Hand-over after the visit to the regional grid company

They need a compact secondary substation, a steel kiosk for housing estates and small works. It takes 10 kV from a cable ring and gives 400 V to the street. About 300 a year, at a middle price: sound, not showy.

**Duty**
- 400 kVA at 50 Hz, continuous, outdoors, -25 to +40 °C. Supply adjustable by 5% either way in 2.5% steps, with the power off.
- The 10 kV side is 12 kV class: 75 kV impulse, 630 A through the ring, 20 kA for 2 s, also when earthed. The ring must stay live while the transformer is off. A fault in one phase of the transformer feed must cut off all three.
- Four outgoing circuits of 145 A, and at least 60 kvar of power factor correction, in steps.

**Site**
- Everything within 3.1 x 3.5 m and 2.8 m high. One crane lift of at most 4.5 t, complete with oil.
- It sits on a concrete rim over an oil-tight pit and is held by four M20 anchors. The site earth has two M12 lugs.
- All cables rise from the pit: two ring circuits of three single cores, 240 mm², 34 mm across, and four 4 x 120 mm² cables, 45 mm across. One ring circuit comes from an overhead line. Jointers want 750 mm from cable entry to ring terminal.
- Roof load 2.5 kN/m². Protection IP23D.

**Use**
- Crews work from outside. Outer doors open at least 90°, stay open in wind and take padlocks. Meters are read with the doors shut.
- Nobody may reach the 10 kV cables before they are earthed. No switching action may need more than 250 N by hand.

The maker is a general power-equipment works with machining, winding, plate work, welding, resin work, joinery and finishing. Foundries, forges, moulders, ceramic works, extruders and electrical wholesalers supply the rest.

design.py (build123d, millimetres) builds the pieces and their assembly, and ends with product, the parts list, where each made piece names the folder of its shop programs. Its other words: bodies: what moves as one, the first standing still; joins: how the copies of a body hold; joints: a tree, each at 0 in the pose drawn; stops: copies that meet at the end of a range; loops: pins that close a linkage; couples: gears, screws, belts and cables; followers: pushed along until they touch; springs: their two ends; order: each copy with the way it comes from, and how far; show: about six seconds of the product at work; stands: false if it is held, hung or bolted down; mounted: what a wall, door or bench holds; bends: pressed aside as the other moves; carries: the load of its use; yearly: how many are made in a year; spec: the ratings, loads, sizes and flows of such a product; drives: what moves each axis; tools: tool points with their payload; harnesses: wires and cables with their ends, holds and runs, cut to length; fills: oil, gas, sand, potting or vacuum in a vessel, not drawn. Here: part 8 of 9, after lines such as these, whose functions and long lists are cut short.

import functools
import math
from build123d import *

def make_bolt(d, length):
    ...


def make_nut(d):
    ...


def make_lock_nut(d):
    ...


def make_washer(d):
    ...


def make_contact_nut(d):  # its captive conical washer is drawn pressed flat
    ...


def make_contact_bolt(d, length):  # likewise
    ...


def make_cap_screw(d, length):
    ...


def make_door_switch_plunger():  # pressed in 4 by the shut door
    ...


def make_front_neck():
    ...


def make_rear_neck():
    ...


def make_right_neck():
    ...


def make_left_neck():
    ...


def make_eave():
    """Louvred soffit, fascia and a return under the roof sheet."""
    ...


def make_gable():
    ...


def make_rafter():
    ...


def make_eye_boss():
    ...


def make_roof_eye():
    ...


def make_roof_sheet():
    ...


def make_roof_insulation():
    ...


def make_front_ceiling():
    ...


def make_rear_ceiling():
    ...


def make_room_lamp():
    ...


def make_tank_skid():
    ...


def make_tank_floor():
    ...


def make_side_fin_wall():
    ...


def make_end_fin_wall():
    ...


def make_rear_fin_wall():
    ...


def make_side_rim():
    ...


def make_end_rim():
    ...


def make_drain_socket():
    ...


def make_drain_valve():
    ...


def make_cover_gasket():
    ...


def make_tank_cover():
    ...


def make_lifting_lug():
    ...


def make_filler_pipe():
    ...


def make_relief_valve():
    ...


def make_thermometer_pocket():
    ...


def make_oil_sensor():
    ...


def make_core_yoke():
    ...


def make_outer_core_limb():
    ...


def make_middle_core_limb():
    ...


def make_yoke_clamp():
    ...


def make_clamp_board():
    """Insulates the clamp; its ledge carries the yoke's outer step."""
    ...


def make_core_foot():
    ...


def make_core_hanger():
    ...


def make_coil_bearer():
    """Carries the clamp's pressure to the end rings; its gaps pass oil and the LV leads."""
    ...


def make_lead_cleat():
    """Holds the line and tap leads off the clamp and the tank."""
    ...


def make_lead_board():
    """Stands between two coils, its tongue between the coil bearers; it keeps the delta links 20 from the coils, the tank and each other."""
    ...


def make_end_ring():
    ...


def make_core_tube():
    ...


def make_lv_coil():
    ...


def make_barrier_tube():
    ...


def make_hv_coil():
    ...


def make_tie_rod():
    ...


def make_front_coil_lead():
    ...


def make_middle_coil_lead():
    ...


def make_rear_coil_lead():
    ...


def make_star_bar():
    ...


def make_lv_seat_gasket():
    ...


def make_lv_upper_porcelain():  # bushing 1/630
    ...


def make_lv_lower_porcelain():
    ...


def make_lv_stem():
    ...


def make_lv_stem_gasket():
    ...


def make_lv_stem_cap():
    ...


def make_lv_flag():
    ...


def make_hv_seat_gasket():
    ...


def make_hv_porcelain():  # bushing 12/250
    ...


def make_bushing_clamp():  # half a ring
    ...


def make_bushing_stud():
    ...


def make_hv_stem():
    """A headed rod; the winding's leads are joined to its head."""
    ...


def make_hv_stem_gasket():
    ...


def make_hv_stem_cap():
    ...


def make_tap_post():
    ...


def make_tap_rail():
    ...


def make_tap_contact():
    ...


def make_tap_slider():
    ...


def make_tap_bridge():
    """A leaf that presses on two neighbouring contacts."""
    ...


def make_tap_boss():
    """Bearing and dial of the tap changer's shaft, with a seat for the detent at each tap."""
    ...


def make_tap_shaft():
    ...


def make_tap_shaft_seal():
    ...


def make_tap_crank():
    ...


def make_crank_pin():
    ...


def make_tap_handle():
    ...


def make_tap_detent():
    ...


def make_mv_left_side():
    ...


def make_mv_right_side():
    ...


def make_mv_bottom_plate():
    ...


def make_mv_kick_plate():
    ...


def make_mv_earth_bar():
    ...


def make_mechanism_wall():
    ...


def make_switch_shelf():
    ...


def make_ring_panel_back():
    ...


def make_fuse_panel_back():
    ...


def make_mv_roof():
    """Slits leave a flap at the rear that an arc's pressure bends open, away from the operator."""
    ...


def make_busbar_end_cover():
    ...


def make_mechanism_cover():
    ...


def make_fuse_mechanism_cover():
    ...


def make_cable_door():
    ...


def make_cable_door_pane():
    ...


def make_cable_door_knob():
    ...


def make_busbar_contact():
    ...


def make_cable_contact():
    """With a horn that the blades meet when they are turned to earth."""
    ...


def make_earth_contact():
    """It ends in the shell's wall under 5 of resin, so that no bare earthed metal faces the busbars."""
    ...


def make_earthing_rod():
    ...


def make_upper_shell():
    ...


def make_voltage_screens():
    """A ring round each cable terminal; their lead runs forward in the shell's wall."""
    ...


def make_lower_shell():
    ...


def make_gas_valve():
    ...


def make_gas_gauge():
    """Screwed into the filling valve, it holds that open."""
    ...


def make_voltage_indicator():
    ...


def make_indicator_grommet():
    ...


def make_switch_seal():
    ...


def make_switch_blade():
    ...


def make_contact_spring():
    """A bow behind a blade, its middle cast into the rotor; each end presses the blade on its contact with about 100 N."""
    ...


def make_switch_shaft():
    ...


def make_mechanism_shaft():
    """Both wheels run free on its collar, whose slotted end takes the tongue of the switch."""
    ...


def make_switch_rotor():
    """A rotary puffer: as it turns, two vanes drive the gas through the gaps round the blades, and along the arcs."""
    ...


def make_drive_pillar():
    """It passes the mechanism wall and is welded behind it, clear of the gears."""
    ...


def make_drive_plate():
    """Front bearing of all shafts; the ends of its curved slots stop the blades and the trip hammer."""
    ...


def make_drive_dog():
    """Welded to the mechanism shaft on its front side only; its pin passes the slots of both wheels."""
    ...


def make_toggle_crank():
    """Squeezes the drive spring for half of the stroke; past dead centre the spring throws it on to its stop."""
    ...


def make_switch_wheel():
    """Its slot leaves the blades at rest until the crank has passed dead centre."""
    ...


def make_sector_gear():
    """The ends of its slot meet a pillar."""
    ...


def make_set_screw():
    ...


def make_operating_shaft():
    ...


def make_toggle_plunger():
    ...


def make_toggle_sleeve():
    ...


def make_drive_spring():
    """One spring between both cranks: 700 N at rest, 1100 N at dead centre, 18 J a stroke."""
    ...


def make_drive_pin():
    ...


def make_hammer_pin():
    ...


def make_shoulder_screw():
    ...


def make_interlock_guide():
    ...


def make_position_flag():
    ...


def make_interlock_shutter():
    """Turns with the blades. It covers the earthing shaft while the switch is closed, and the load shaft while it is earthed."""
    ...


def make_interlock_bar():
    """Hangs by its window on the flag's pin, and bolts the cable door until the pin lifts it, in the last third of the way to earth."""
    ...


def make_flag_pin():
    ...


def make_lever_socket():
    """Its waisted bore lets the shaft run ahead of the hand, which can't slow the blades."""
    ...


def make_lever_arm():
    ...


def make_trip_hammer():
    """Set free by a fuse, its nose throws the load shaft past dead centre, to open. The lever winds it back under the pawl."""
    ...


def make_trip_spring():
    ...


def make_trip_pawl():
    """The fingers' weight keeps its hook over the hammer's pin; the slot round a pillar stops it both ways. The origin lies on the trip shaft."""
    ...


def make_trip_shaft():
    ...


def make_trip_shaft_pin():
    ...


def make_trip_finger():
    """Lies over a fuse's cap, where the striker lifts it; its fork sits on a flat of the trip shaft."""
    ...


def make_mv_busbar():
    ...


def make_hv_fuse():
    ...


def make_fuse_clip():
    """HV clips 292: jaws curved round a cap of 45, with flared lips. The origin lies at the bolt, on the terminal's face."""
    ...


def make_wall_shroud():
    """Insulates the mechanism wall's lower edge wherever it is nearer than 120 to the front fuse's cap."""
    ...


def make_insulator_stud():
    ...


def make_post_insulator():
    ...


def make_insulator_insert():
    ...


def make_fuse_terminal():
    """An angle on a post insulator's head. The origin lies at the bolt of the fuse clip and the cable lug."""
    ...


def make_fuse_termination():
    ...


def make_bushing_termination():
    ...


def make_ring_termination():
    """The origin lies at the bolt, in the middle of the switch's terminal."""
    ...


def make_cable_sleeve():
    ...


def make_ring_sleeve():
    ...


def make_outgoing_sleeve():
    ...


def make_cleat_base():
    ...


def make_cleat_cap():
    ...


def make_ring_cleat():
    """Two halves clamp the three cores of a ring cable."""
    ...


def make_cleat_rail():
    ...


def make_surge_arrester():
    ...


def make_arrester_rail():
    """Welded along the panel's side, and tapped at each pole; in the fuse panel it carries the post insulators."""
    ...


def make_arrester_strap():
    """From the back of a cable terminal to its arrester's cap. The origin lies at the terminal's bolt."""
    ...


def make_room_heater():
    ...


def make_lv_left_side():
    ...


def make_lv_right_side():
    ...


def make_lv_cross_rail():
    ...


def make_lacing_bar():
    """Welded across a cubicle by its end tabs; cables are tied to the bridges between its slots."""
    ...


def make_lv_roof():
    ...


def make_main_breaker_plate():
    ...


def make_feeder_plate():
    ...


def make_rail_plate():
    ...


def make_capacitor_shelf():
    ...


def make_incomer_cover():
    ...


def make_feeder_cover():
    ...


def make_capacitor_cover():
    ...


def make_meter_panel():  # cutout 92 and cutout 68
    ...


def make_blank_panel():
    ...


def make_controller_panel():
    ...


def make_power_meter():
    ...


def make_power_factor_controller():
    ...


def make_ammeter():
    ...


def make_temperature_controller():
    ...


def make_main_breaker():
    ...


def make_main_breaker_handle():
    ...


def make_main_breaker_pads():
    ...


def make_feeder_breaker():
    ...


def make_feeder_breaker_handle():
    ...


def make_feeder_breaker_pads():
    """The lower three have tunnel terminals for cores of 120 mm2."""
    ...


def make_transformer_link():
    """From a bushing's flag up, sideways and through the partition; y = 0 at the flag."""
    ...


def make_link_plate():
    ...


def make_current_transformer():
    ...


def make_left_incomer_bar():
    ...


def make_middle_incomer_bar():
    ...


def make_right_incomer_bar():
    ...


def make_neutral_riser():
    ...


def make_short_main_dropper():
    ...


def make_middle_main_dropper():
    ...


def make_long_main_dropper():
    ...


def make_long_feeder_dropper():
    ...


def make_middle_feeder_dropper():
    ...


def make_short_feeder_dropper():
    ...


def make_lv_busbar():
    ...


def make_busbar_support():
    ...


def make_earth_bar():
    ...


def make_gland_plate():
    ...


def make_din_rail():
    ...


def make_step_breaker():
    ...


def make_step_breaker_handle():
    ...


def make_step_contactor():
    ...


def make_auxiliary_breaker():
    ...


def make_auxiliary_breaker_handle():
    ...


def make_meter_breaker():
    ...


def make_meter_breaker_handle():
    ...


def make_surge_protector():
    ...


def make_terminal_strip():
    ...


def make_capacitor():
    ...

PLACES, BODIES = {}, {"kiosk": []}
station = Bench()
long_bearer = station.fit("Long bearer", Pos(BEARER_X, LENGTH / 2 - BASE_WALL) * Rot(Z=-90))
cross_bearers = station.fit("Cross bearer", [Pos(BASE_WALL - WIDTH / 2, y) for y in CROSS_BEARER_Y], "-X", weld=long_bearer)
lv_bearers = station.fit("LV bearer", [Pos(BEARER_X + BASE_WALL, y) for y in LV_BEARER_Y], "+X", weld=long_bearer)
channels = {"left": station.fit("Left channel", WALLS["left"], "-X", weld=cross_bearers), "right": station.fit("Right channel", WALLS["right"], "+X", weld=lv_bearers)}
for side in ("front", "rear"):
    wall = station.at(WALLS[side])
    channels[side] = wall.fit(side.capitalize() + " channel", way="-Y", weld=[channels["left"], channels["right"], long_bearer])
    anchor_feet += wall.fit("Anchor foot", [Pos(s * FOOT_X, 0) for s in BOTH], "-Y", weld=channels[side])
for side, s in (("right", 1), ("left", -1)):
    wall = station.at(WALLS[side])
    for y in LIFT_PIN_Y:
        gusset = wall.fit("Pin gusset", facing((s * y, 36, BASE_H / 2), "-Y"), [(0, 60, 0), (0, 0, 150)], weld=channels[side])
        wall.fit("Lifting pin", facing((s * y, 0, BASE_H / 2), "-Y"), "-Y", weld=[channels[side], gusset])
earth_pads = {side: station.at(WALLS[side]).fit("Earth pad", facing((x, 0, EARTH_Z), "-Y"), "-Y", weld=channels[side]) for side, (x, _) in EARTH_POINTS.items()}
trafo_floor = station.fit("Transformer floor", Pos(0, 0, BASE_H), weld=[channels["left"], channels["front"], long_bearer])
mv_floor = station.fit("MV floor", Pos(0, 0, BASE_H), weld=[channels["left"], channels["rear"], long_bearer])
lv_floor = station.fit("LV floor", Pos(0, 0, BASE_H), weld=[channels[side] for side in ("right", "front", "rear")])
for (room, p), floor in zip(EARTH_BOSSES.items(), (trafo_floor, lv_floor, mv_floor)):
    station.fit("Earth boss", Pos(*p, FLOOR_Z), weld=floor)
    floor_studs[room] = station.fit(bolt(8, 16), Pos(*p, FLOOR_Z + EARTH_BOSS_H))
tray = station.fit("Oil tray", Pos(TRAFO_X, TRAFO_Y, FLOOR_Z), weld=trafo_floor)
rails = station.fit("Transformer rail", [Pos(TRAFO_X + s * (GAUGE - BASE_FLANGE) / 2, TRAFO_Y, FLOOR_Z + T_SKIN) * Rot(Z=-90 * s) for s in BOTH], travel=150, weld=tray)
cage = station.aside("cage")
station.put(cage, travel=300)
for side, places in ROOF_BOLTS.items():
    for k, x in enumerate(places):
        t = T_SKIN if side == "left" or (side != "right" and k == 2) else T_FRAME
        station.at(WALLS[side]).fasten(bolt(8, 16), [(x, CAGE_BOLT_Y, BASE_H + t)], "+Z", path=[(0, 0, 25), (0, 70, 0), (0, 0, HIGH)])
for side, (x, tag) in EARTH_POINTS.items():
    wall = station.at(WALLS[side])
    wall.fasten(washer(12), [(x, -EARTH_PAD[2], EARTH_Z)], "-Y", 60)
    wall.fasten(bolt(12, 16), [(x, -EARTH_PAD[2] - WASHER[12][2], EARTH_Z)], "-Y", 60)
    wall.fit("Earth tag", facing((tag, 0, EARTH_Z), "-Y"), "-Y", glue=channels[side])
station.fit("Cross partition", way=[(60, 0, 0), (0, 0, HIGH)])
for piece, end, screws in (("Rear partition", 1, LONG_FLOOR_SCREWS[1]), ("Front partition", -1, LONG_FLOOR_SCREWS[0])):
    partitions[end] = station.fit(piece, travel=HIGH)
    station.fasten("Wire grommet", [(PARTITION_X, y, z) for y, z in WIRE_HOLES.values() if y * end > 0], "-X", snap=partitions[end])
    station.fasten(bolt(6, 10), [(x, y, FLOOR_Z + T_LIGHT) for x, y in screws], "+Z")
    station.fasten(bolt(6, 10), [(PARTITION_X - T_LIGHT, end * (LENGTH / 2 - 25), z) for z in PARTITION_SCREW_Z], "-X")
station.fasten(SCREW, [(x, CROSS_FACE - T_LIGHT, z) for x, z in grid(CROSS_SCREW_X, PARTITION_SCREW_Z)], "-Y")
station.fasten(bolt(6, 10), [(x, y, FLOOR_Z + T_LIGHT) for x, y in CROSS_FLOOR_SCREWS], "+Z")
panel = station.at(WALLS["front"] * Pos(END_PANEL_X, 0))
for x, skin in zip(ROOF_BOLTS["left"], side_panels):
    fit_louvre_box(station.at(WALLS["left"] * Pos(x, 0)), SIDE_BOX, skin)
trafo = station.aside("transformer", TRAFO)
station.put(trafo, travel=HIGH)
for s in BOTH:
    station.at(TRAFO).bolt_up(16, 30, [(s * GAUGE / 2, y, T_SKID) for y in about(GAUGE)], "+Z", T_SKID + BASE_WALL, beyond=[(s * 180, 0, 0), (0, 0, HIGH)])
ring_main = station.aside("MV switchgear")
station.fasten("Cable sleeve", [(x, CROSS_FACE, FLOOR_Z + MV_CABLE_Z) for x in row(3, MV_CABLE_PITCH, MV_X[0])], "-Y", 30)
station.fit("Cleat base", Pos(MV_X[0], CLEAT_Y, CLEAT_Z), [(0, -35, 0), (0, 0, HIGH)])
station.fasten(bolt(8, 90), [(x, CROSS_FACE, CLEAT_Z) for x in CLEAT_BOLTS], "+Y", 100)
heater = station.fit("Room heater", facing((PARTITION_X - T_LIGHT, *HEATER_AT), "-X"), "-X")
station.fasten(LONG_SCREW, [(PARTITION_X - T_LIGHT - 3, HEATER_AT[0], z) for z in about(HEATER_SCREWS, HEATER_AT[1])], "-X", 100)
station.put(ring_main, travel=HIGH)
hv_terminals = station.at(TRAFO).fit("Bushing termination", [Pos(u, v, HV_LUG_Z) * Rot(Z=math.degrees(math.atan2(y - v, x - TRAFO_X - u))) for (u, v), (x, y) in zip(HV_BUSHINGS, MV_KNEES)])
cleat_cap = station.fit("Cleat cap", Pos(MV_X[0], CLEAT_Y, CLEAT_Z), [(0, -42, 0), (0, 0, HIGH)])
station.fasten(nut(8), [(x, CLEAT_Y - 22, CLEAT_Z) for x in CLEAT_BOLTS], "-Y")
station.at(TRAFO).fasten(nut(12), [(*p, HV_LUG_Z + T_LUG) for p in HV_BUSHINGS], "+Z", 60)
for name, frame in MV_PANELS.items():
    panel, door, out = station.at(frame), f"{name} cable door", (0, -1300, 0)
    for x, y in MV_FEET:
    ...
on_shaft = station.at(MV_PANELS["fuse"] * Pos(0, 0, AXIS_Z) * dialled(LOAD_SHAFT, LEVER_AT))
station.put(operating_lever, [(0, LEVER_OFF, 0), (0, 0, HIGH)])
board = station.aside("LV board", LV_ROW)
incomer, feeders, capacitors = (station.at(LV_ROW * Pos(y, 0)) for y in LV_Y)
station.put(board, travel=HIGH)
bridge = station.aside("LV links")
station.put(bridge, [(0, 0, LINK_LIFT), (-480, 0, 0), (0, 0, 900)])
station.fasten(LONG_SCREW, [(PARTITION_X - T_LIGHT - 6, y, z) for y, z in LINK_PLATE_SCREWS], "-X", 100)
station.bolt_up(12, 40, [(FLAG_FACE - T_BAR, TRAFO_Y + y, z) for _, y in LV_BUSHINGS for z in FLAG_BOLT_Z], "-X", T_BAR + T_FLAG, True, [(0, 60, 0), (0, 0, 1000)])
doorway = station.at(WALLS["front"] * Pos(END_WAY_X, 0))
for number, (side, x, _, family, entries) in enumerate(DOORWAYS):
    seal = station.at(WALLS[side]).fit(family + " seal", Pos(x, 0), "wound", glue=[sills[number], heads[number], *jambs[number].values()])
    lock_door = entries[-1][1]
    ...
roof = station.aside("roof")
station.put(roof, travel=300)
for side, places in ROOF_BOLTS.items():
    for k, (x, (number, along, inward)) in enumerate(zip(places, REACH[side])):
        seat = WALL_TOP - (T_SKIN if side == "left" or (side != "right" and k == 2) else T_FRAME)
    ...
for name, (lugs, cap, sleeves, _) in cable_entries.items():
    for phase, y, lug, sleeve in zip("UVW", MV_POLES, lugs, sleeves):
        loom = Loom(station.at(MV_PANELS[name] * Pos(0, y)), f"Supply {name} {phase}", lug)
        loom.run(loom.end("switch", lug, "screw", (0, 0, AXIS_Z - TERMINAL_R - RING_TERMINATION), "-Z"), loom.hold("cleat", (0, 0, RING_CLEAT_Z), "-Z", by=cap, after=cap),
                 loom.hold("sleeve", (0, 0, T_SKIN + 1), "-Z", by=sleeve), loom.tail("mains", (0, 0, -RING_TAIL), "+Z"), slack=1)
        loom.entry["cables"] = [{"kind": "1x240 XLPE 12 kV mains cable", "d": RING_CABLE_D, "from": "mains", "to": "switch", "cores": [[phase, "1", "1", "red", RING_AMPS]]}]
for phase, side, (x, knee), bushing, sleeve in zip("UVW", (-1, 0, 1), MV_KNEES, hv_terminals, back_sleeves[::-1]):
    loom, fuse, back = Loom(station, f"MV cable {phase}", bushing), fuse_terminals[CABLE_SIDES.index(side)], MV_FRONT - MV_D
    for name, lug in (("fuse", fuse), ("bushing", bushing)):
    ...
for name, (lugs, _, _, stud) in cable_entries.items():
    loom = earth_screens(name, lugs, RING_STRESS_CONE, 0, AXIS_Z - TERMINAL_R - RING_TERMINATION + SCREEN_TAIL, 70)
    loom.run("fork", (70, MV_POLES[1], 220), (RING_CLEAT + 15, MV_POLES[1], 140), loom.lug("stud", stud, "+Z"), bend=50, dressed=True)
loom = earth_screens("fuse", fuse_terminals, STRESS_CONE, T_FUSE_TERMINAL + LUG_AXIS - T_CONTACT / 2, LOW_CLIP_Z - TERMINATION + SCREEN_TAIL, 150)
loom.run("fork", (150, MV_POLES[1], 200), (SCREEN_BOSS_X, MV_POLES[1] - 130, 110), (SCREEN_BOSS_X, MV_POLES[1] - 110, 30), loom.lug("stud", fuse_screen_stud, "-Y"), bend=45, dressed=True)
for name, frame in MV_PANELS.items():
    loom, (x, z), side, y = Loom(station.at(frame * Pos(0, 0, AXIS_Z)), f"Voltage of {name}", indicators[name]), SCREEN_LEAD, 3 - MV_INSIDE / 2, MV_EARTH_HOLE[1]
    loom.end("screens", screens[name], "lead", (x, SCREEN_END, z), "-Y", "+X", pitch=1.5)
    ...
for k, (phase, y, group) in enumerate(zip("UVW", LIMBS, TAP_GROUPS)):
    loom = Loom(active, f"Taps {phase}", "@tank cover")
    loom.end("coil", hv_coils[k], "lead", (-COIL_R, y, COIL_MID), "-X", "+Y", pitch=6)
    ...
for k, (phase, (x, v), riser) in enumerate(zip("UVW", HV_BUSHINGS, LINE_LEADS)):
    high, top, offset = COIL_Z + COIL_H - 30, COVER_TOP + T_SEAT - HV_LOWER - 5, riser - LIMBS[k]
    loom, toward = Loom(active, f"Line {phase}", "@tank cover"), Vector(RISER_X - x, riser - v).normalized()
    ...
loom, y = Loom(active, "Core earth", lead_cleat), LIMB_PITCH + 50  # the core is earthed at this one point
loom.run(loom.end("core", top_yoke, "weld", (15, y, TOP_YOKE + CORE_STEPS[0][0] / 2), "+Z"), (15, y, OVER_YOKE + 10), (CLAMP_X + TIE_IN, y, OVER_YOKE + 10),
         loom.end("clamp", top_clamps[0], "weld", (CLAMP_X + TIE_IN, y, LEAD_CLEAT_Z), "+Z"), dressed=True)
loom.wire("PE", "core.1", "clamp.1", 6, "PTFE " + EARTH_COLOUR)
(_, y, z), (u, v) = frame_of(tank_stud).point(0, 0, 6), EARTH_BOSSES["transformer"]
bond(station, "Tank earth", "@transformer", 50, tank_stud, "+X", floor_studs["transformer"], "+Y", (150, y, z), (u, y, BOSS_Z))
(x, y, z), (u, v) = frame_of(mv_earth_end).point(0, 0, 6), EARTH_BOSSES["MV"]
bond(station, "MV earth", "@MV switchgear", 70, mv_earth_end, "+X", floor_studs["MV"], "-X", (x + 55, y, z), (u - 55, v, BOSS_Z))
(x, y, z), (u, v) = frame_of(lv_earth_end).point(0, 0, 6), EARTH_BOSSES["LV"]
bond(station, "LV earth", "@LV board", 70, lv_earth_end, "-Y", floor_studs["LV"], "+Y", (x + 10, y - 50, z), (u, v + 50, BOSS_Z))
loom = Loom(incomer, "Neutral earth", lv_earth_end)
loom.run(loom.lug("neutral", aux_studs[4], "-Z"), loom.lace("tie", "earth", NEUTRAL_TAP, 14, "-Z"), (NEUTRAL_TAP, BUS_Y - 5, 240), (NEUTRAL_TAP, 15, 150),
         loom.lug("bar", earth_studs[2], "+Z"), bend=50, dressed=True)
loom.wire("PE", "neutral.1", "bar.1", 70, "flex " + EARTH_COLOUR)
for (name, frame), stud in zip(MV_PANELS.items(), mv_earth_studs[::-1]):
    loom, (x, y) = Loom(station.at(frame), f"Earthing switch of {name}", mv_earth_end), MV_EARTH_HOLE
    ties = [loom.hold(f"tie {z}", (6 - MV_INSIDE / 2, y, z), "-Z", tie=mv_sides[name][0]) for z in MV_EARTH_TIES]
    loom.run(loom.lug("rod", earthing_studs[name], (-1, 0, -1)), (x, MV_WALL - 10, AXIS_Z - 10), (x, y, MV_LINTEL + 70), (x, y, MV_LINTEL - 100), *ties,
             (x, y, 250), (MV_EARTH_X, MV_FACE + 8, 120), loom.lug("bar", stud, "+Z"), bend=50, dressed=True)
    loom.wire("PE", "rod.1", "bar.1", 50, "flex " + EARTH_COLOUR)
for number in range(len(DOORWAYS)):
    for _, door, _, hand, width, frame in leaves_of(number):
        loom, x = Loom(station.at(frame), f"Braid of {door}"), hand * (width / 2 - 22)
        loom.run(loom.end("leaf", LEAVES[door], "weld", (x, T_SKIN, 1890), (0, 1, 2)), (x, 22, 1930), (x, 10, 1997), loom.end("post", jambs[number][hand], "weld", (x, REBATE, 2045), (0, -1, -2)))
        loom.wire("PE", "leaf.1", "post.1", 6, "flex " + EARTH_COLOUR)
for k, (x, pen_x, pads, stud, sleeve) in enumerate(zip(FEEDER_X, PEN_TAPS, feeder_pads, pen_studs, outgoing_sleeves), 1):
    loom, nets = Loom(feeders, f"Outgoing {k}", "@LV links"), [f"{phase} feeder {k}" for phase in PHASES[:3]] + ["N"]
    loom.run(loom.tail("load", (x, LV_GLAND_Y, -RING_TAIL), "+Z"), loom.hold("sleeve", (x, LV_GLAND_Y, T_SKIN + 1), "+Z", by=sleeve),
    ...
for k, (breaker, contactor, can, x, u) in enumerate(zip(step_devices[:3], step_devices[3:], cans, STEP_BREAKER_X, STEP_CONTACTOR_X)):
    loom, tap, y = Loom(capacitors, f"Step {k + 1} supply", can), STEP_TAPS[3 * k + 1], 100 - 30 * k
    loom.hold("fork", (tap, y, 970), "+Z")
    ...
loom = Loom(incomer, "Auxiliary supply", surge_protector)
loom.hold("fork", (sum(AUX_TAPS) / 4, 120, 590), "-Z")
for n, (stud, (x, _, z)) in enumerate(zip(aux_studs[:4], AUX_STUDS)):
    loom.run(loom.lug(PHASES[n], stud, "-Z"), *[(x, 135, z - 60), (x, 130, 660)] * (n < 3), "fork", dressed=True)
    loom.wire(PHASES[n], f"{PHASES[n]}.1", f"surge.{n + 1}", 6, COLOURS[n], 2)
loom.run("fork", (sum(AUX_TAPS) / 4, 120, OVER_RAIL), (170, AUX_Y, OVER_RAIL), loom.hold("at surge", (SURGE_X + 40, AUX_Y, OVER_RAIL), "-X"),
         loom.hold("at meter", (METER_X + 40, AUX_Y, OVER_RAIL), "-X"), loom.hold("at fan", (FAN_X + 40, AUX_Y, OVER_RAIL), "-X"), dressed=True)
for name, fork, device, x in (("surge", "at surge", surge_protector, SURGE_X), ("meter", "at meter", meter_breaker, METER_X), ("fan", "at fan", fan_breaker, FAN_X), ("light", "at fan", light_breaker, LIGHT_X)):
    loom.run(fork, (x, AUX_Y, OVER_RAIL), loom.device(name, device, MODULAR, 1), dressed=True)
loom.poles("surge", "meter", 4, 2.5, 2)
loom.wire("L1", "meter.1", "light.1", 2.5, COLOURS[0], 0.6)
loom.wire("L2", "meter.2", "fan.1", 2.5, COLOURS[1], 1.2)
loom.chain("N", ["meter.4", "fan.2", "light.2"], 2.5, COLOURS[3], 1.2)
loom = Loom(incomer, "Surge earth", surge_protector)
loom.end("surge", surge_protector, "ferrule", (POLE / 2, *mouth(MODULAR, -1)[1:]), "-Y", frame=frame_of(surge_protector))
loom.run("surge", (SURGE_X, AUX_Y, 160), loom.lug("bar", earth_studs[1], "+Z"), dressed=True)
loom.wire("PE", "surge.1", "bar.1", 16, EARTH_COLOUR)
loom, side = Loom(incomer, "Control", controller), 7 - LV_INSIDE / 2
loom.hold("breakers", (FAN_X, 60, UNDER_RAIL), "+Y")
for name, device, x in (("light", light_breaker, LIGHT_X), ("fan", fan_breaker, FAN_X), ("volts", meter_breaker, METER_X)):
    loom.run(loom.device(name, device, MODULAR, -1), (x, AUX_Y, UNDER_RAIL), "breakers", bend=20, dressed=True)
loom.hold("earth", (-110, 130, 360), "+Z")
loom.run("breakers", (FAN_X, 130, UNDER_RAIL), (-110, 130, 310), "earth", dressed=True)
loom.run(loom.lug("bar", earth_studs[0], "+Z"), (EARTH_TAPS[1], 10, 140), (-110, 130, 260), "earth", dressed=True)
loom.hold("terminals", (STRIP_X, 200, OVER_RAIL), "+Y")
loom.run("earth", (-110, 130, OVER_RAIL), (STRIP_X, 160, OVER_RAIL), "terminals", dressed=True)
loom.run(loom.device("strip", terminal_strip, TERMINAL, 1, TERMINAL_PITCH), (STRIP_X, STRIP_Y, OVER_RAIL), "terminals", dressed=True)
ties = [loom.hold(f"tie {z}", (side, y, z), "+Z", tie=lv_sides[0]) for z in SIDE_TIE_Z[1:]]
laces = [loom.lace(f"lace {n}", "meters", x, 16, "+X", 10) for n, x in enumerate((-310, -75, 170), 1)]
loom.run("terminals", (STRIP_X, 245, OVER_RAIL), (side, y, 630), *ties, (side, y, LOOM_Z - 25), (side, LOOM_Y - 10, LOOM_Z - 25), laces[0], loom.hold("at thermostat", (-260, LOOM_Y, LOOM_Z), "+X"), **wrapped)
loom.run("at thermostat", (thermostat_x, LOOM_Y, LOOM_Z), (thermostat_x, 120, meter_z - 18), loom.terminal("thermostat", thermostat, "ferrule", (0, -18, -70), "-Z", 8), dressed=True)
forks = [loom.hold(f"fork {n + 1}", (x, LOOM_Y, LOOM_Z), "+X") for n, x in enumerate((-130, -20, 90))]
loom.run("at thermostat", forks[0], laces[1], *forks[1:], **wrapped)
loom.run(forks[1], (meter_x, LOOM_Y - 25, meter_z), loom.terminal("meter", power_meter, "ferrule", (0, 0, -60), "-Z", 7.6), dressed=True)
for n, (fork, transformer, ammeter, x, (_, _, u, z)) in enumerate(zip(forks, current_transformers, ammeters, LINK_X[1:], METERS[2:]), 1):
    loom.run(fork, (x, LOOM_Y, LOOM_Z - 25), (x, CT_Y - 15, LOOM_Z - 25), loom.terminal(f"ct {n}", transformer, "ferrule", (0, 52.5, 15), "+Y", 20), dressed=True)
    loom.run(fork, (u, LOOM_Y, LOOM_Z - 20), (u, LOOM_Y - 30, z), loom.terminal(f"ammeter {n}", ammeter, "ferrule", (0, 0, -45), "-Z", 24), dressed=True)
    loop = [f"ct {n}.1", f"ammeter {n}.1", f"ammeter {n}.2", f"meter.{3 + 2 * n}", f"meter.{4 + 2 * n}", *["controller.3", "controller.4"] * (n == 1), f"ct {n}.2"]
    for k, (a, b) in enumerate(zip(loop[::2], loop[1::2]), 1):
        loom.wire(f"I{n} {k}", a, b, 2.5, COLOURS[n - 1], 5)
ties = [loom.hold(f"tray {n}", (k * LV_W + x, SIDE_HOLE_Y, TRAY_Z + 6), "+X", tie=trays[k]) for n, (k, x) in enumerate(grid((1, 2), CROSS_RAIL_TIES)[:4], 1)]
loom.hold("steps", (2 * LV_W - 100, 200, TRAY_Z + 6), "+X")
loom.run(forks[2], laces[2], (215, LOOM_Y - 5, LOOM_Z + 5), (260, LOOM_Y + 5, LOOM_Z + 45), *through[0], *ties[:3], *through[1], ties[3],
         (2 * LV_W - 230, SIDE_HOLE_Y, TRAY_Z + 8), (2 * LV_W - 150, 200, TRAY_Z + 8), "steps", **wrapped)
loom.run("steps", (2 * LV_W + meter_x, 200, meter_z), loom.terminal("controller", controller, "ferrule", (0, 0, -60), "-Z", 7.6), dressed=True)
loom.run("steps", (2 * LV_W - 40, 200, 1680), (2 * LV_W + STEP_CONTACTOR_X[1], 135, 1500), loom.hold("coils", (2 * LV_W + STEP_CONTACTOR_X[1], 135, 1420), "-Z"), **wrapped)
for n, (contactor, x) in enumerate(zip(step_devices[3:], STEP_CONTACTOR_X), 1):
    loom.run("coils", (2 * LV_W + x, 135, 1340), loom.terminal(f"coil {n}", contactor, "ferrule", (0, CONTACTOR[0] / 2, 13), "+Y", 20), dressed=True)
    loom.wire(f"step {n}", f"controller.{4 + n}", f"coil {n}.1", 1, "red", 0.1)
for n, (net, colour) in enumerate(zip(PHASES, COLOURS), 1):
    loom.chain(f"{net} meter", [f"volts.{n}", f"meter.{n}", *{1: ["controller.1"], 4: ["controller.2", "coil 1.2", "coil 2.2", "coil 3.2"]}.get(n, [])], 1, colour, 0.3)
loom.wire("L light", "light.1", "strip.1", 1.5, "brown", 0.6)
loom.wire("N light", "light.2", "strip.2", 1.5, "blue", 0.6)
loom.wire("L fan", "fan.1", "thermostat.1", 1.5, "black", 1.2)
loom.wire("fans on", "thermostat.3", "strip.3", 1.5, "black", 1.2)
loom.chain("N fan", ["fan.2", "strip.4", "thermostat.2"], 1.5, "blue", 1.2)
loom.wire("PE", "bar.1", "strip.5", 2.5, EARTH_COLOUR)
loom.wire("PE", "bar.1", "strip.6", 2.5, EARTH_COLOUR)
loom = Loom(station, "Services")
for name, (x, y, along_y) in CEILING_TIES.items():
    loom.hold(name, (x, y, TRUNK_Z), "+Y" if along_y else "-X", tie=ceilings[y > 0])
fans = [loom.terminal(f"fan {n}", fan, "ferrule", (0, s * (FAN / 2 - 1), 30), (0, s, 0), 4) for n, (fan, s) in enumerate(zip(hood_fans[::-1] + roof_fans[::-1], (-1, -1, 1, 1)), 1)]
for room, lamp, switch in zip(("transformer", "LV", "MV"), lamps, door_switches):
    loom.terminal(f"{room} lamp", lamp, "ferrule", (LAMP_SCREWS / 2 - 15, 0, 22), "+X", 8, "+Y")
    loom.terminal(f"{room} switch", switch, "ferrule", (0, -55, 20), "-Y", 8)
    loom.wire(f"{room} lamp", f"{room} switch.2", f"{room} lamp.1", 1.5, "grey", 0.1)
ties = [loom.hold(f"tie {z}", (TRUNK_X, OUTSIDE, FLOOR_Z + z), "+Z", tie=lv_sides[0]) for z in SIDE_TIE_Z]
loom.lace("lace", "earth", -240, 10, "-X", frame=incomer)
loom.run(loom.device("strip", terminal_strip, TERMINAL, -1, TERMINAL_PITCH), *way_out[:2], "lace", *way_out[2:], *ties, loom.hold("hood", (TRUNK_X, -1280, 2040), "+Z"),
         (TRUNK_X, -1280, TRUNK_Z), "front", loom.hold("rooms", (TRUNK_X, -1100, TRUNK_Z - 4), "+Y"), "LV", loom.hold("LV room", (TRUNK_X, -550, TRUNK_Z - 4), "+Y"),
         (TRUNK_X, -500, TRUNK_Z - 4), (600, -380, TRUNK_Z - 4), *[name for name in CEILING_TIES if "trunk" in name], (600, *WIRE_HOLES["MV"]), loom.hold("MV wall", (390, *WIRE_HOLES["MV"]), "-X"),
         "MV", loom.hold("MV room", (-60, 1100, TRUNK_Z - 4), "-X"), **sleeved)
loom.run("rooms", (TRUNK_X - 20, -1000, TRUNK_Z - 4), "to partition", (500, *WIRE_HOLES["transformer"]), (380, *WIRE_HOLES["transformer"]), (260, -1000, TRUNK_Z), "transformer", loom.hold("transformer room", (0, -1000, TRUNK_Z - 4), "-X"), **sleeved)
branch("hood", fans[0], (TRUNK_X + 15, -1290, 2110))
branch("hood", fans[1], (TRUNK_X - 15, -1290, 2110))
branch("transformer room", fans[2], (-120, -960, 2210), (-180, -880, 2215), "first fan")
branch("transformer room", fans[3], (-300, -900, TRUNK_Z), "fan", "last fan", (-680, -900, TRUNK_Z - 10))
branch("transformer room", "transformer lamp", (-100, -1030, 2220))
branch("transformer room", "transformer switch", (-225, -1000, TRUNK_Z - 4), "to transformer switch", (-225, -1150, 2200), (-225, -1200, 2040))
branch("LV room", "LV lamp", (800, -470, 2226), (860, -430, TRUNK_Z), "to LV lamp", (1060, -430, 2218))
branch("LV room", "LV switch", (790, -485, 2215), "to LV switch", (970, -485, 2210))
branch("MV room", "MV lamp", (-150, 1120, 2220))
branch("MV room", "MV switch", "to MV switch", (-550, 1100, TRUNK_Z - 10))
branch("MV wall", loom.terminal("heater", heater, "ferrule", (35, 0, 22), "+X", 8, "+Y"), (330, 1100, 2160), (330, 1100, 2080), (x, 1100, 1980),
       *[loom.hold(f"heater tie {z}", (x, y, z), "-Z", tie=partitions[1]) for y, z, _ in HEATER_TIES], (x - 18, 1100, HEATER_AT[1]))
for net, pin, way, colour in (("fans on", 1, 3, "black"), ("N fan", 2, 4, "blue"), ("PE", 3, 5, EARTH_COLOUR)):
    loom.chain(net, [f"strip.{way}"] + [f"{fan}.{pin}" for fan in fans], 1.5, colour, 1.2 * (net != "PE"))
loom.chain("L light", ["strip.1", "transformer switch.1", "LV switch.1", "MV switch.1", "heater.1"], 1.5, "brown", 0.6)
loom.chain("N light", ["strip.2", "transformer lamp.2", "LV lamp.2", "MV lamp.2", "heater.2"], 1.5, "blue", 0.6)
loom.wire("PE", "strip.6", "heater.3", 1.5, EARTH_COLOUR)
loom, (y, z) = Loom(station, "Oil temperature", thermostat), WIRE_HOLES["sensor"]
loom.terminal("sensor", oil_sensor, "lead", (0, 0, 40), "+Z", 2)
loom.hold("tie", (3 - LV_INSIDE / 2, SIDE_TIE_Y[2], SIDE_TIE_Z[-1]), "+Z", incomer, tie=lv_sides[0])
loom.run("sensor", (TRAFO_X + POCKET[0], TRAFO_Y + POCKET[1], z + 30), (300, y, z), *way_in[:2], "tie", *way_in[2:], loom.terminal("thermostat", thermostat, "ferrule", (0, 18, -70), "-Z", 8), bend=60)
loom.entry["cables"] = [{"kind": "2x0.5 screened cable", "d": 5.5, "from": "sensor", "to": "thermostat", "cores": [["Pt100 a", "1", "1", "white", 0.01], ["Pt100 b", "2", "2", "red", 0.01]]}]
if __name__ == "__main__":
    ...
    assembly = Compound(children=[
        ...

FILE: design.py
        *[place * make_door_switch_plunger() for place in PLACES["Door switch plunger"]],  # Door switch plunger
        PLACES["Front neck"][0] * make_front_neck(),  # Front neck-1
        PLACES["Rear neck"][0] * make_rear_neck(),  # Rear neck-1
        PLACES["Right neck"][0] * make_right_neck(),  # Right neck-1
        PLACES["Left neck"][0] * make_left_neck(),  # Left neck-1
        *[place * make_eave() for place in PLACES["Eave"]],  # Eave
        *[place * make_gable() for place in PLACES["Gable"]],  # Gable
        *[place * make_rafter() for place in PLACES["Rafter"]],  # Rafter
        *[place * make_eye_boss() for place in PLACES["Eye boss"]],  # Eye boss
        *[place * make_roof_eye() for place in PLACES["Roof eye"]],  # Roof eye
        *[place * make_roof_sheet() for place in PLACES["Roof sheet"]],  # Roof sheet
        *[place * make_roof_insulation() for place in PLACES["Roof insulation"]],  # Roof insulation
        PLACES["Front ceiling"][0] * make_front_ceiling(),  # Front ceiling-1
        PLACES["Rear ceiling"][0] * make_rear_ceiling(),  # Rear ceiling-1
        *[place * make_room_lamp() for place in PLACES["Room lamp"]],  # Room lamp
        *[place * make_tank_skid() for place in PLACES["Tank skid"]],  # Tank skid
        PLACES["Tank floor"][0] * make_tank_floor(),  # Tank floor-1
        *[place * make_side_fin_wall() for place in PLACES["Side fin wall"]],  # Side fin wall
        PLACES["End fin wall"][0] * make_end_fin_wall(),  # End fin wall-1
        PLACES["Rear fin wall"][0] * make_rear_fin_wall(),  # Rear fin wall-1
        *[place * make_side_rim() for place in PLACES["Side rim"]],  # Side rim
        *[place * make_end_rim() for place in PLACES["End rim"]],  # End rim
        PLACES["Drain socket"][0] * make_drain_socket(),  # Drain socket-1
        PLACES["Drain valve"][0] * make_drain_valve(),  # Drain valve-1
        PLACES["Cover gasket"][0] * make_cover_gasket(),  # Cover gasket-1
        PLACES["Tank cover"][0] * make_tank_cover(),  # Tank cover-1
        *[place * make_lifting_lug() for place in PLACES["Lifting lug"]],  # Lifting lug
        PLACES["Filler pipe"][0] * make_filler_pipe(),  # Filler pipe-1
        PLACES["Relief valve"][0] * make_relief_valve(),  # Relief valve-1
        PLACES["Thermometer pocket"][0] * make_thermometer_pocket(),  # Thermometer pocket-1
        PLACES["Oil sensor"][0] * make_oil_sensor(),  # Oil sensor-1
        *[place * make_core_yoke() for place in PLACES["Core yoke"]],  # Core yoke
        *[place * make_outer_core_limb() for place in PLACES["Outer core limb"]],  # Outer core limb
        PLACES["Middle core limb"][0] * make_middle_core_limb(),  # Middle core limb-1
        *[place * make_yoke_clamp() for place in PLACES["Yoke clamp"]],  # Yoke clamp
        *[place * make_clamp_board() for place in PLACES["Clamp board"]],  # Clamp board
        *[place * make_core_foot() for place in PLACES["Core foot"]],  # Core foot
        *[place * make_core_hanger() for place in PLACES["Core hanger"]],  # Core hanger
        *[place * make_coil_bearer() for place in PLACES["Coil bearer"]],  # Coil bearer
        PLACES["Lead cleat"][0] * make_lead_cleat(),  # Lead cleat-1
        *[place * make_lead_board() for place in PLACES["Lead board"]],  # Lead board
        *[place * make_end_ring() for place in PLACES["End ring"]],  # End ring
        *[place * make_core_tube() for place in PLACES["Core tube"]],  # Core tube
        *[place * make_lv_coil() for place in PLACES["LV coil"]],  # LV coil
        *[place * make_barrier_tube() for place in PLACES["Barrier tube"]],  # Barrier tube
        *[place * make_hv_coil() for place in PLACES["HV coil"]],  # HV coil
        *[place * make_tie_rod() for place in PLACES["Tie rod"]],  # Tie rod
        PLACES["Front coil lead"][0] * make_front_coil_lead(),  # Front coil lead-1
        PLACES["Middle coil lead"][0] * make_middle_coil_lead(),  # Middle coil lead-1
        PLACES["Rear coil lead"][0] * make_rear_coil_lead(),  # Rear coil lead-1
        PLACES["Star bar"][0] * make_star_bar(),  # Star bar-1
        *[place * make_lv_seat_gasket() for place in PLACES["LV seat gasket"]],  # LV seat gasket
        *[place * make_lv_upper_porcelain() for place in PLACES["LV upper porcelain"]],  # LV upper porcelain
        *[place * make_lv_lower_porcelain() for place in PLACES["LV lower porcelain"]],  # LV lower porcelain
        *[place * make_lv_stem() for place in PLACES["LV stem"]],  # LV stem
        *[place * make_lv_stem_gasket() for place in PLACES["LV stem gasket"]],  # LV stem gasket
        *[place * make_lv_stem_cap() for place in PLACES["LV stem cap"]],  # LV stem cap
        *[place * make_lv_flag() for place in PLACES["LV flag"]],  # LV flag
        *[place * make_hv_seat_gasket() for place in PLACES["HV seat gasket"]],  # HV seat gasket
        *[place * make_hv_porcelain() for place in PLACES["HV porcelain"]],  # HV porcelain
        *[place * make_bushing_clamp() for place in PLACES["Bushing clamp"]],  # Bushing clamp
        *[place * make_bushing_stud() for place in PLACES["Bushing stud"]],  # Bushing stud
        *[place * make_hv_stem() for place in PLACES["HV stem"]],  # HV stem
        *[place * make_hv_stem_gasket() for place in PLACES["HV stem gasket"]],  # HV stem gasket
        *[place * make_hv_stem_cap() for place in PLACES["HV stem cap"]],  # HV stem cap
        *[place * make_tap_post() for place in PLACES["Tap post"]],  # Tap post
        PLACES["Tap rail"][0] * make_tap_rail(),  # Tap rail-1
        *[place * make_tap_contact() for place in PLACES["Tap contact"]],  # Tap contact
        PLACES["Tap slider"][0] * make_tap_slider(),  # Tap slider-1
        *[place * make_tap_bridge() for place in PLACES["Tap bridge"]],  # Tap bridge
        PLACES["Tap boss"][0] * make_tap_boss(),  # Tap boss-1
        PLACES["Tap shaft"][0] * make_tap_shaft(),  # Tap shaft-1
        PLACES["Tap shaft seal"][0] * make_tap_shaft_seal(),  # Tap shaft seal-1
        PLACES["Tap crank"][0] * make_tap_crank(),  # Tap crank-1
        *[place * make_crank_pin() for place in PLACES["Crank pin"]],  # Crank pin
        PLACES["Tap handle"][0] * make_tap_handle(),  # Tap handle-1
        PLACES["Tap detent"][0] * make_tap_detent(),  # Tap detent-1
        *[place * make_mv_left_side() for place in PLACES["MV left side"]],  # MV left side
        *[place * make_mv_right_side() for place in PLACES["MV right side"]],  # MV right side
        *[place * make_mv_bottom_plate() for place in PLACES["MV bottom plate"]],  # MV bottom plate
        *[place * make_mv_kick_plate() for place in PLACES["MV kick plate"]],  # MV kick plate
        PLACES["MV earth bar"][0] * make_mv_earth_bar(),  # MV earth bar-1
        *[place * make_mechanism_wall() for place in PLACES["Mechanism wall"]],  # Mechanism wall
        *[place * make_switch_shelf() for place in PLACES["Switch shelf"]],  # Switch shelf
        *[place * make_ring_panel_back() for place in PLACES["Ring panel back"]],  # Ring panel back
        PLACES["Fuse panel back"][0] * make_fuse_panel_back(),  # Fuse panel back-1
        *[place * make_mv_roof() for place in PLACES["MV roof"]],  # MV roof
        *[place * make_busbar_end_cover() for place in PLACES["Busbar end cover"]],  # Busbar end cover
        *[place * make_mechanism_cover() for place in PLACES["Mechanism cover"]],  # Mechanism cover
        PLACES["Fuse mechanism cover"][0] * make_fuse_mechanism_cover(),  # Fuse mechanism cover-1
        *[place * make_cable_door() for place in PLACES["Cable door"]],  # Cable door
        *[place * make_cable_door_pane() for place in PLACES["Cable door pane"]],  # Cable door pane
        *[place * make_cable_door_knob() for place in PLACES["Cable door knob"]],  # Cable door knob
        *[place * make_busbar_contact() for place in PLACES["Busbar contact"]],  # Busbar contact
        *[place * make_cable_contact() for place in PLACES["Cable contact"]],  # Cable contact
        *[place * make_earth_contact() for place in PLACES["Earth contact"]],  # Earth contact
        *[place * make_earthing_rod() for place in PLACES["Earthing rod"]],  # Earthing rod
        *[place * make_upper_shell() for place in PLACES["Upper shell"]],  # Upper shell
        *[place * make_voltage_screens() for place in PLACES["Voltage screens"]],  # Voltage screens
        *[place * make_lower_shell() for place in PLACES["Lower shell"]],  # Lower shell
        *[place * make_gas_valve() for place in PLACES["Gas valve"]],  # Gas valve
        *[place * make_gas_gauge() for place in PLACES["Gas gauge"]],  # Gas gauge
        *[place * make_voltage_indicator() for place in PLACES["Voltage indicator"]],  # Voltage indicator

        *[place * make_indicator_grommet() for place in PLACES["Indicator grommet"]],  # Indicator grommet
        *[place * make_switch_seal() for place in PLACES["Switch seal"]],  # Switch seal
        *[place * make_switch_blade() for place in PLACES["Switch blade"]],  # Switch blade
        *[place * make_contact_spring() for place in PLACES["Contact spring"]],  # Contact spring
        *[place * make_switch_shaft() for place in PLACES["Switch shaft"]],  # Switch shaft
        *[place * make_mechanism_shaft() for place in PLACES["Mechanism shaft"]],  # Mechanism shaft
        *[place * make_switch_rotor() for place in PLACES["Switch rotor"]],  # Switch rotor
        *[place * make_drive_pillar() for place in PLACES["Drive pillar"]],  # Drive pillar
        *[place * make_drive_plate() for place in PLACES["Drive plate"]],  # Drive plate
        *[place * make_switch_wheel() for place in PLACES["Switch wheel"]],  # Switch wheel
        *[place * make_sector_gear() for place in PLACES["Sector gear"]],  # Sector gear
        *[place * make_drive_dog() for place in PLACES["Drive dog"]],  # Drive dog
        *[place * make_toggle_crank() for place in PLACES["Toggle crank"]],  # Toggle crank
        *[place * make_toggle_plunger() for place in PLACES["Toggle plunger"]],  # Toggle plunger
        *[place * make_toggle_sleeve() for place in PLACES["Toggle sleeve"]],  # Toggle sleeve
        *[place * make_drive_spring() for place in PLACES["Drive spring"]],  # Drive spring
        *[place * make_drive_pin() for place in PLACES["Drive pin"]],  # Drive pin
        PLACES["Hammer pin"][0] * make_hammer_pin(),  # Hammer pin-1
        *[place * make_set_screw() for place in PLACES["Set screw"]],  # Set screw
        *[place * make_operating_shaft() for place in PLACES["Operating shaft"]],  # Operating shaft
        *[place * make_shoulder_screw() for place in PLACES["Shoulder screw"]],  # Shoulder screw
        *[place * make_interlock_guide() for place in PLACES["Interlock guide"]],  # Interlock guide
        *[place * make_position_flag() for place in PLACES["Position flag"]],  # Position flag
        *[place * make_interlock_shutter() for place in PLACES["Interlock shutter"]],  # Interlock shutter
        *[place * make_interlock_bar() for place in PLACES["Interlock bar"]],  # Interlock bar
        *[place * make_flag_pin() for place in PLACES["Flag pin"]],  # Flag pin
        PLACES["Lever socket"][0] * make_lever_socket(),  # Lever socket-1
        PLACES["Lever arm"][0] * make_lever_arm(),  # Lever arm-1
        PLACES["Trip hammer"][0] * make_trip_hammer(),  # Trip hammer-1
        PLACES["Trip spring"][0] * make_trip_spring(),  # Trip spring-1
        PLACES["Trip pawl"][0] * make_trip_pawl(),  # Trip pawl-1
        PLACES["Trip shaft"][0] * make_trip_shaft(),  # Trip shaft-1
        PLACES["Trip shaft pin"][0] * make_trip_shaft_pin(),  # Trip shaft pin-1
        *[place * make_trip_finger() for place in PLACES["Trip finger"]],  # Trip finger
        *[place * make_mv_busbar() for place in PLACES["MV busbar"]],  # MV busbar
        *[place * make_hv_fuse() for place in PLACES["HV fuse"]],  # HV fuse
        *[place * make_fuse_clip() for place in PLACES["Fuse clip"]],  # Fuse clip
        PLACES["Wall shroud"][0] * make_wall_shroud(),  # Wall shroud-1
        *[place * make_insulator_stud() for place in PLACES["Insulator stud"]],  # Insulator stud
        *[place * make_post_insulator() for place in PLACES["Post insulator"]],  # Post insulator
        *[place * make_insulator_insert() for place in PLACES["Insulator insert"]],  # Insulator insert
        *[place * make_fuse_terminal() for place in PLACES["Fuse terminal"]],  # Fuse terminal
        *[place * make_fuse_termination() for place in PLACES["Fuse termination"]],  # Fuse termination
        *[place * make_bushing_termination() for place in PLACES["Bushing termination"]],  # Bushing termination
        *[place * make_ring_termination() for place in PLACES["Ring termination"]],  # Ring termination
        *[place * make_cable_sleeve() for place in PLACES["Cable sleeve"]],  # Cable sleeve
        *[place * make_ring_sleeve() for place in PLACES["Ring sleeve"]],  # Ring sleeve
        *[place * make_outgoing_sleeve() for place in PLACES["Outgoing sleeve"]],  # Outgoing sleeve
        PLACES["Cleat base"][0] * make_cleat_base(),  # Cleat base-1
        PLACES["Cleat cap"][0] * make_cleat_cap(),  # Cleat cap-1
        *[place * make_ring_cleat() for place in PLACES["Ring cleat"]],  # Ring cleat
        *[place * make_cleat_rail() for place in PLACES["Cleat rail"]],  # Cleat rail
        *[place * make_surge_arrester() for place in PLACES["Surge arrester"]],  # Surge arrester
        *[place * make_arrester_rail() for place in PLACES["Arrester rail"]],  # Arrester rail
        *[place * make_arrester_strap() for place in PLACES["Arrester strap"]],  # Arrester strap
        PLACES["Room heater"][0] * make_room_heater(),  # Room heater-1
        *[place * make_lv_left_side() for place in PLACES["LV left side"]],  # LV left side
        *[place * make_lv_right_side() for place in PLACES["LV right side"]],  # LV right side
        *[place * make_lv_cross_rail() for place in PLACES["LV cross rail"]],  # LV cross rail
        *[place * make_lacing_bar() for place in PLACES["Lacing bar"]],  # Lacing bar
        *[place * make_lv_roof() for place in PLACES["LV roof"]],  # LV roof
        PLACES["Main breaker plate"][0] * make_main_breaker_plate(),  # Main breaker plate-1
        PLACES["Feeder plate"][0] * make_feeder_plate(),  # Feeder plate-1
        *[place * make_rail_plate() for place in PLACES["Rail plate"]],  # Rail plate
        PLACES["Capacitor shelf"][0] * make_capacitor_shelf(),  # Capacitor shelf-1
        PLACES["Incomer cover"][0] * make_incomer_cover(),  # Incomer cover-1
        PLACES["Feeder cover"][0] * make_feeder_cover(),  # Feeder cover-1
        PLACES["Capacitor cover"][0] * make_capacitor_cover(),  # Capacitor cover-1
        PLACES["Meter panel"][0] * make_meter_panel(),  # Meter panel-1
        PLACES["Blank panel"][0] * make_blank_panel(),  # Blank panel-1
        PLACES["Controller panel"][0] * make_controller_panel(),  # Controller panel-1
        PLACES["Power meter"][0] * make_power_meter(),  # Power meter-1
        PLACES["Power factor controller"][0] * make_power_factor_controller(),  # Power factor controller-1
        *[place * make_ammeter() for place in PLACES["Ammeter"]],  # Ammeter
        PLACES["Temperature controller"][0] * make_temperature_controller(),  # Temperature controller-1
        PLACES["Main breaker"][0] * make_main_breaker(),  # Main breaker-1
        PLACES["Main breaker handle"][0] * make_main_breaker_handle(),  # Main breaker handle-1
        PLACES["Main breaker pads"][0] * make_main_breaker_pads(),  # Main breaker pads-1
        *[place * make_feeder_breaker() for place in PLACES["Feeder breaker"]],  # Feeder breaker
        *[place * make_feeder_breaker_handle() for place in PLACES["Feeder breaker handle"]],  # Feeder breaker handle
        *[place * make_feeder_breaker_pads() for place in PLACES["Feeder breaker pads"]],  # Feeder breaker pads
        *[place * make_transformer_link() for place in PLACES["Transformer link"]],  # Transformer link
        PLACES["Link plate"][0] * make_link_plate(),  # Link plate-1
        *[place * make_current_transformer() for place in PLACES["Current transformer"]],  # Current transformer
        PLACES["Left incomer bar"][0] * make_left_incomer_bar(),  # Left incomer bar-1
        PLACES["Middle incomer bar"][0] * make_middle_incomer_bar(),  # Middle incomer bar-1
        PLACES["Right incomer bar"][0] * make_right_incomer_bar(),  # Right incomer bar-1
        PLACES["Neutral riser"][0] * make_neutral_riser(),  # Neutral riser-1
        PLACES["Short main dropper"][0] * make_short_main_dropper(),  # Short main dropper-1
        PLACES["Middle main dropper"][0] * make_middle_main_dropper(),  # Middle main dropper-1
        PLACES["Long main dropper"][0] * make_long_main_dropper(),  # Long main dropper-1
        *[place * make_long_feeder_dropper() for place in PLACES["Long feeder dropper"]],  # Long feeder dropper
        *[place * make_middle_feeder_dropper() for place in PLACES["Middle feeder dropper"]],  # Middle feeder dropper
        *[place * make_short_feeder_dropper() for place in PLACES["Short feeder dropper"]],  # Short feeder dropper
        *[place * make_lv_busbar() for place in PLACES["LV busbar"]],  # LV busbar
        *[place * make_busbar_support() for place in PLACES["Busbar support"]],  # Busbar support
        PLACES["Earth bar"][0] * make_earth_bar(),  # Earth bar-1
        PLACES["Gland plate"][0] * make_gland_plate(),  # Gland plate-1
        *[place * make_din_rail() for place in PLACES["DIN rail"]],  # DIN rail
        *[place * make_step_breaker() for place in PLACES["Step breaker"]],  # Step breaker
        *[place * make_step_breaker_handle() for place in PLACES["Step breaker handle"]],  # Step breaker handle
        *[place * make_step_contactor() for place in PLACES["Step contactor"]],  # Step contactor
        *[place * make_auxiliary_breaker() for place in PLACES["Auxiliary breaker"]],  # Auxiliary breaker
        *[place * make_auxiliary_breaker_handle() for place in PLACES["Auxiliary breaker handle"]],  # Auxiliary breaker handle
        PLACES["Meter breaker"][0] * make_meter_breaker(),  # Meter breaker-1
        PLACES["Meter breaker handle"][0] * make_meter_breaker_handle(),  # Meter breaker handle-1
        PLACES["Surge protector"][0] * make_surge_protector(),  # Surge protector-1
        PLACES["Terminal strip"][0] * make_terminal_strip(),  # Terminal strip-1
        *[place * make_capacitor() for place in PLACES["Capacitor"]],  # Capacitor
        *[place * make_bolt(8, 16) for place in PLACES["Bolt M8x16"]],  # Bolt M8x16
        *[place * make_washer(12) for place in PLACES["Washer M12"]],  # Washer M12
        *[place * make_bolt(12, 16) for place in PLACES["Bolt M12x16"]],  # Bolt M12x16
        *[place * make_bolt(6, 10) for place in PLACES["Bolt M6x10"]],  # Bolt M6x10
        *[place * make_bolt(10, 16) for place in PLACES["Bolt M10x16"]],  # Bolt M10x16
        *[place * make_bolt(12, 200) for place in PLACES["Bolt M12x200"]],  # Bolt M12x200
        *[place * make_nut(12) for place in PLACES["Nut M12"]],  # Nut M12
        *[place * make_bolt(10, 30) for place in PLACES["Bolt M10x30"]],  # Bolt M10x30
        *[place * make_nut(10) for place in PLACES["Nut M10"]],  # Nut M10
        *[place * make_nut(20) for place in PLACES["Nut M20"]],  # Nut M20
        PLACES["Lock nut M10"][0] * make_lock_nut(10),  # Lock nut M10-1
        *[place * make_cap_screw(4, 8) for place in PLACES["Cap screw M4x8"]],  # Cap screw M4x8
        *[place * make_bolt(8, 30) for place in PLACES["Bolt M8x30"]],  # Bolt M8x30
        *[place * make_bolt(16, 30) for place in PLACES["Bolt M16x30"]],  # Bolt M16x30
        *[place * make_nut(16) for place in PLACES["Nut M16"]],  # Nut M16
        *[place * make_nut(8) for place in PLACES["Nut M8"]],  # Nut M8
        *[place * make_bolt(6, 35) for place in PLACES["Bolt M6x35"]],  # Bolt M6x35
        *[place * make_bolt(10, 25) for place in PLACES["Bolt M10x25"]],  # Bolt M10x25
        *[place * make_bolt(10, 20) for place in PLACES["Bolt M10x20"]],  # Bolt M10x20
        *[place * make_bolt(8, 90) for place in PLACES["Bolt M8x90"]],  # Bolt M8x90
        *[place * make_bolt(8, 70) for place in PLACES["Bolt M8x70"]],  # Bolt M8x70
        *[place * make_bolt(10, 35) for place in PLACES["Bolt M10x35"]],  # Bolt M10x35
        *[place * make_cap_screw(6, 8) for place in PLACES["Cap screw M6x8"]],  # Cap screw M6x8
        *[place * make_cap_screw(5, 30) for place in PLACES["Cap screw M5x30"]],  # Cap screw M5x30
        *[place * make_bolt(6, 16) for place in PLACES["Bolt M6x16"]],  # Bolt M6x16
        *[place * make_bolt(8, 20) for place in PLACES["Bolt M8x20"]],  # Bolt M8x20
        *[place * make_cap_screw(5, 120) for place in PLACES["Cap screw M5x120"]],  # Cap screw M5x120
        *[place * make_bolt(12, 40) for place in PLACES["Bolt M12x40"]],  # Bolt M12x40
        *[place * make_cap_screw(5, 90) for place in PLACES["Cap screw M5x90"]],  # Cap screw M5x90
        *[place * make_contact_bolt(12, 25) for place in PLACES["Contact bolt M12x25"]],  # Contact bolt M12x25
        *[place * make_contact_bolt(8, 20) for place in PLACES["Contact bolt M8x20"]],  # Contact bolt M8x20
        *[place * make_contact_nut(12) for place in PLACES["Contact nut M12"]],  # Contact nut M12
        *[place * make_contact_nut(10) for place in PLACES["Contact nut M10"]],  # Contact nut M10
        *[place * make_cap_screw(4, 16) for place in PLACES["Cap screw M4x16"]],  # Cap screw M4x16
        *[place * make_lock_nut(6) for place in PLACES["Lock nut M6"]],  # Lock nut M6
        *[place * make_cap_screw(4, 35) for place in PLACES["Cap screw M4x35"]],  # Cap screw M4x35
    ])
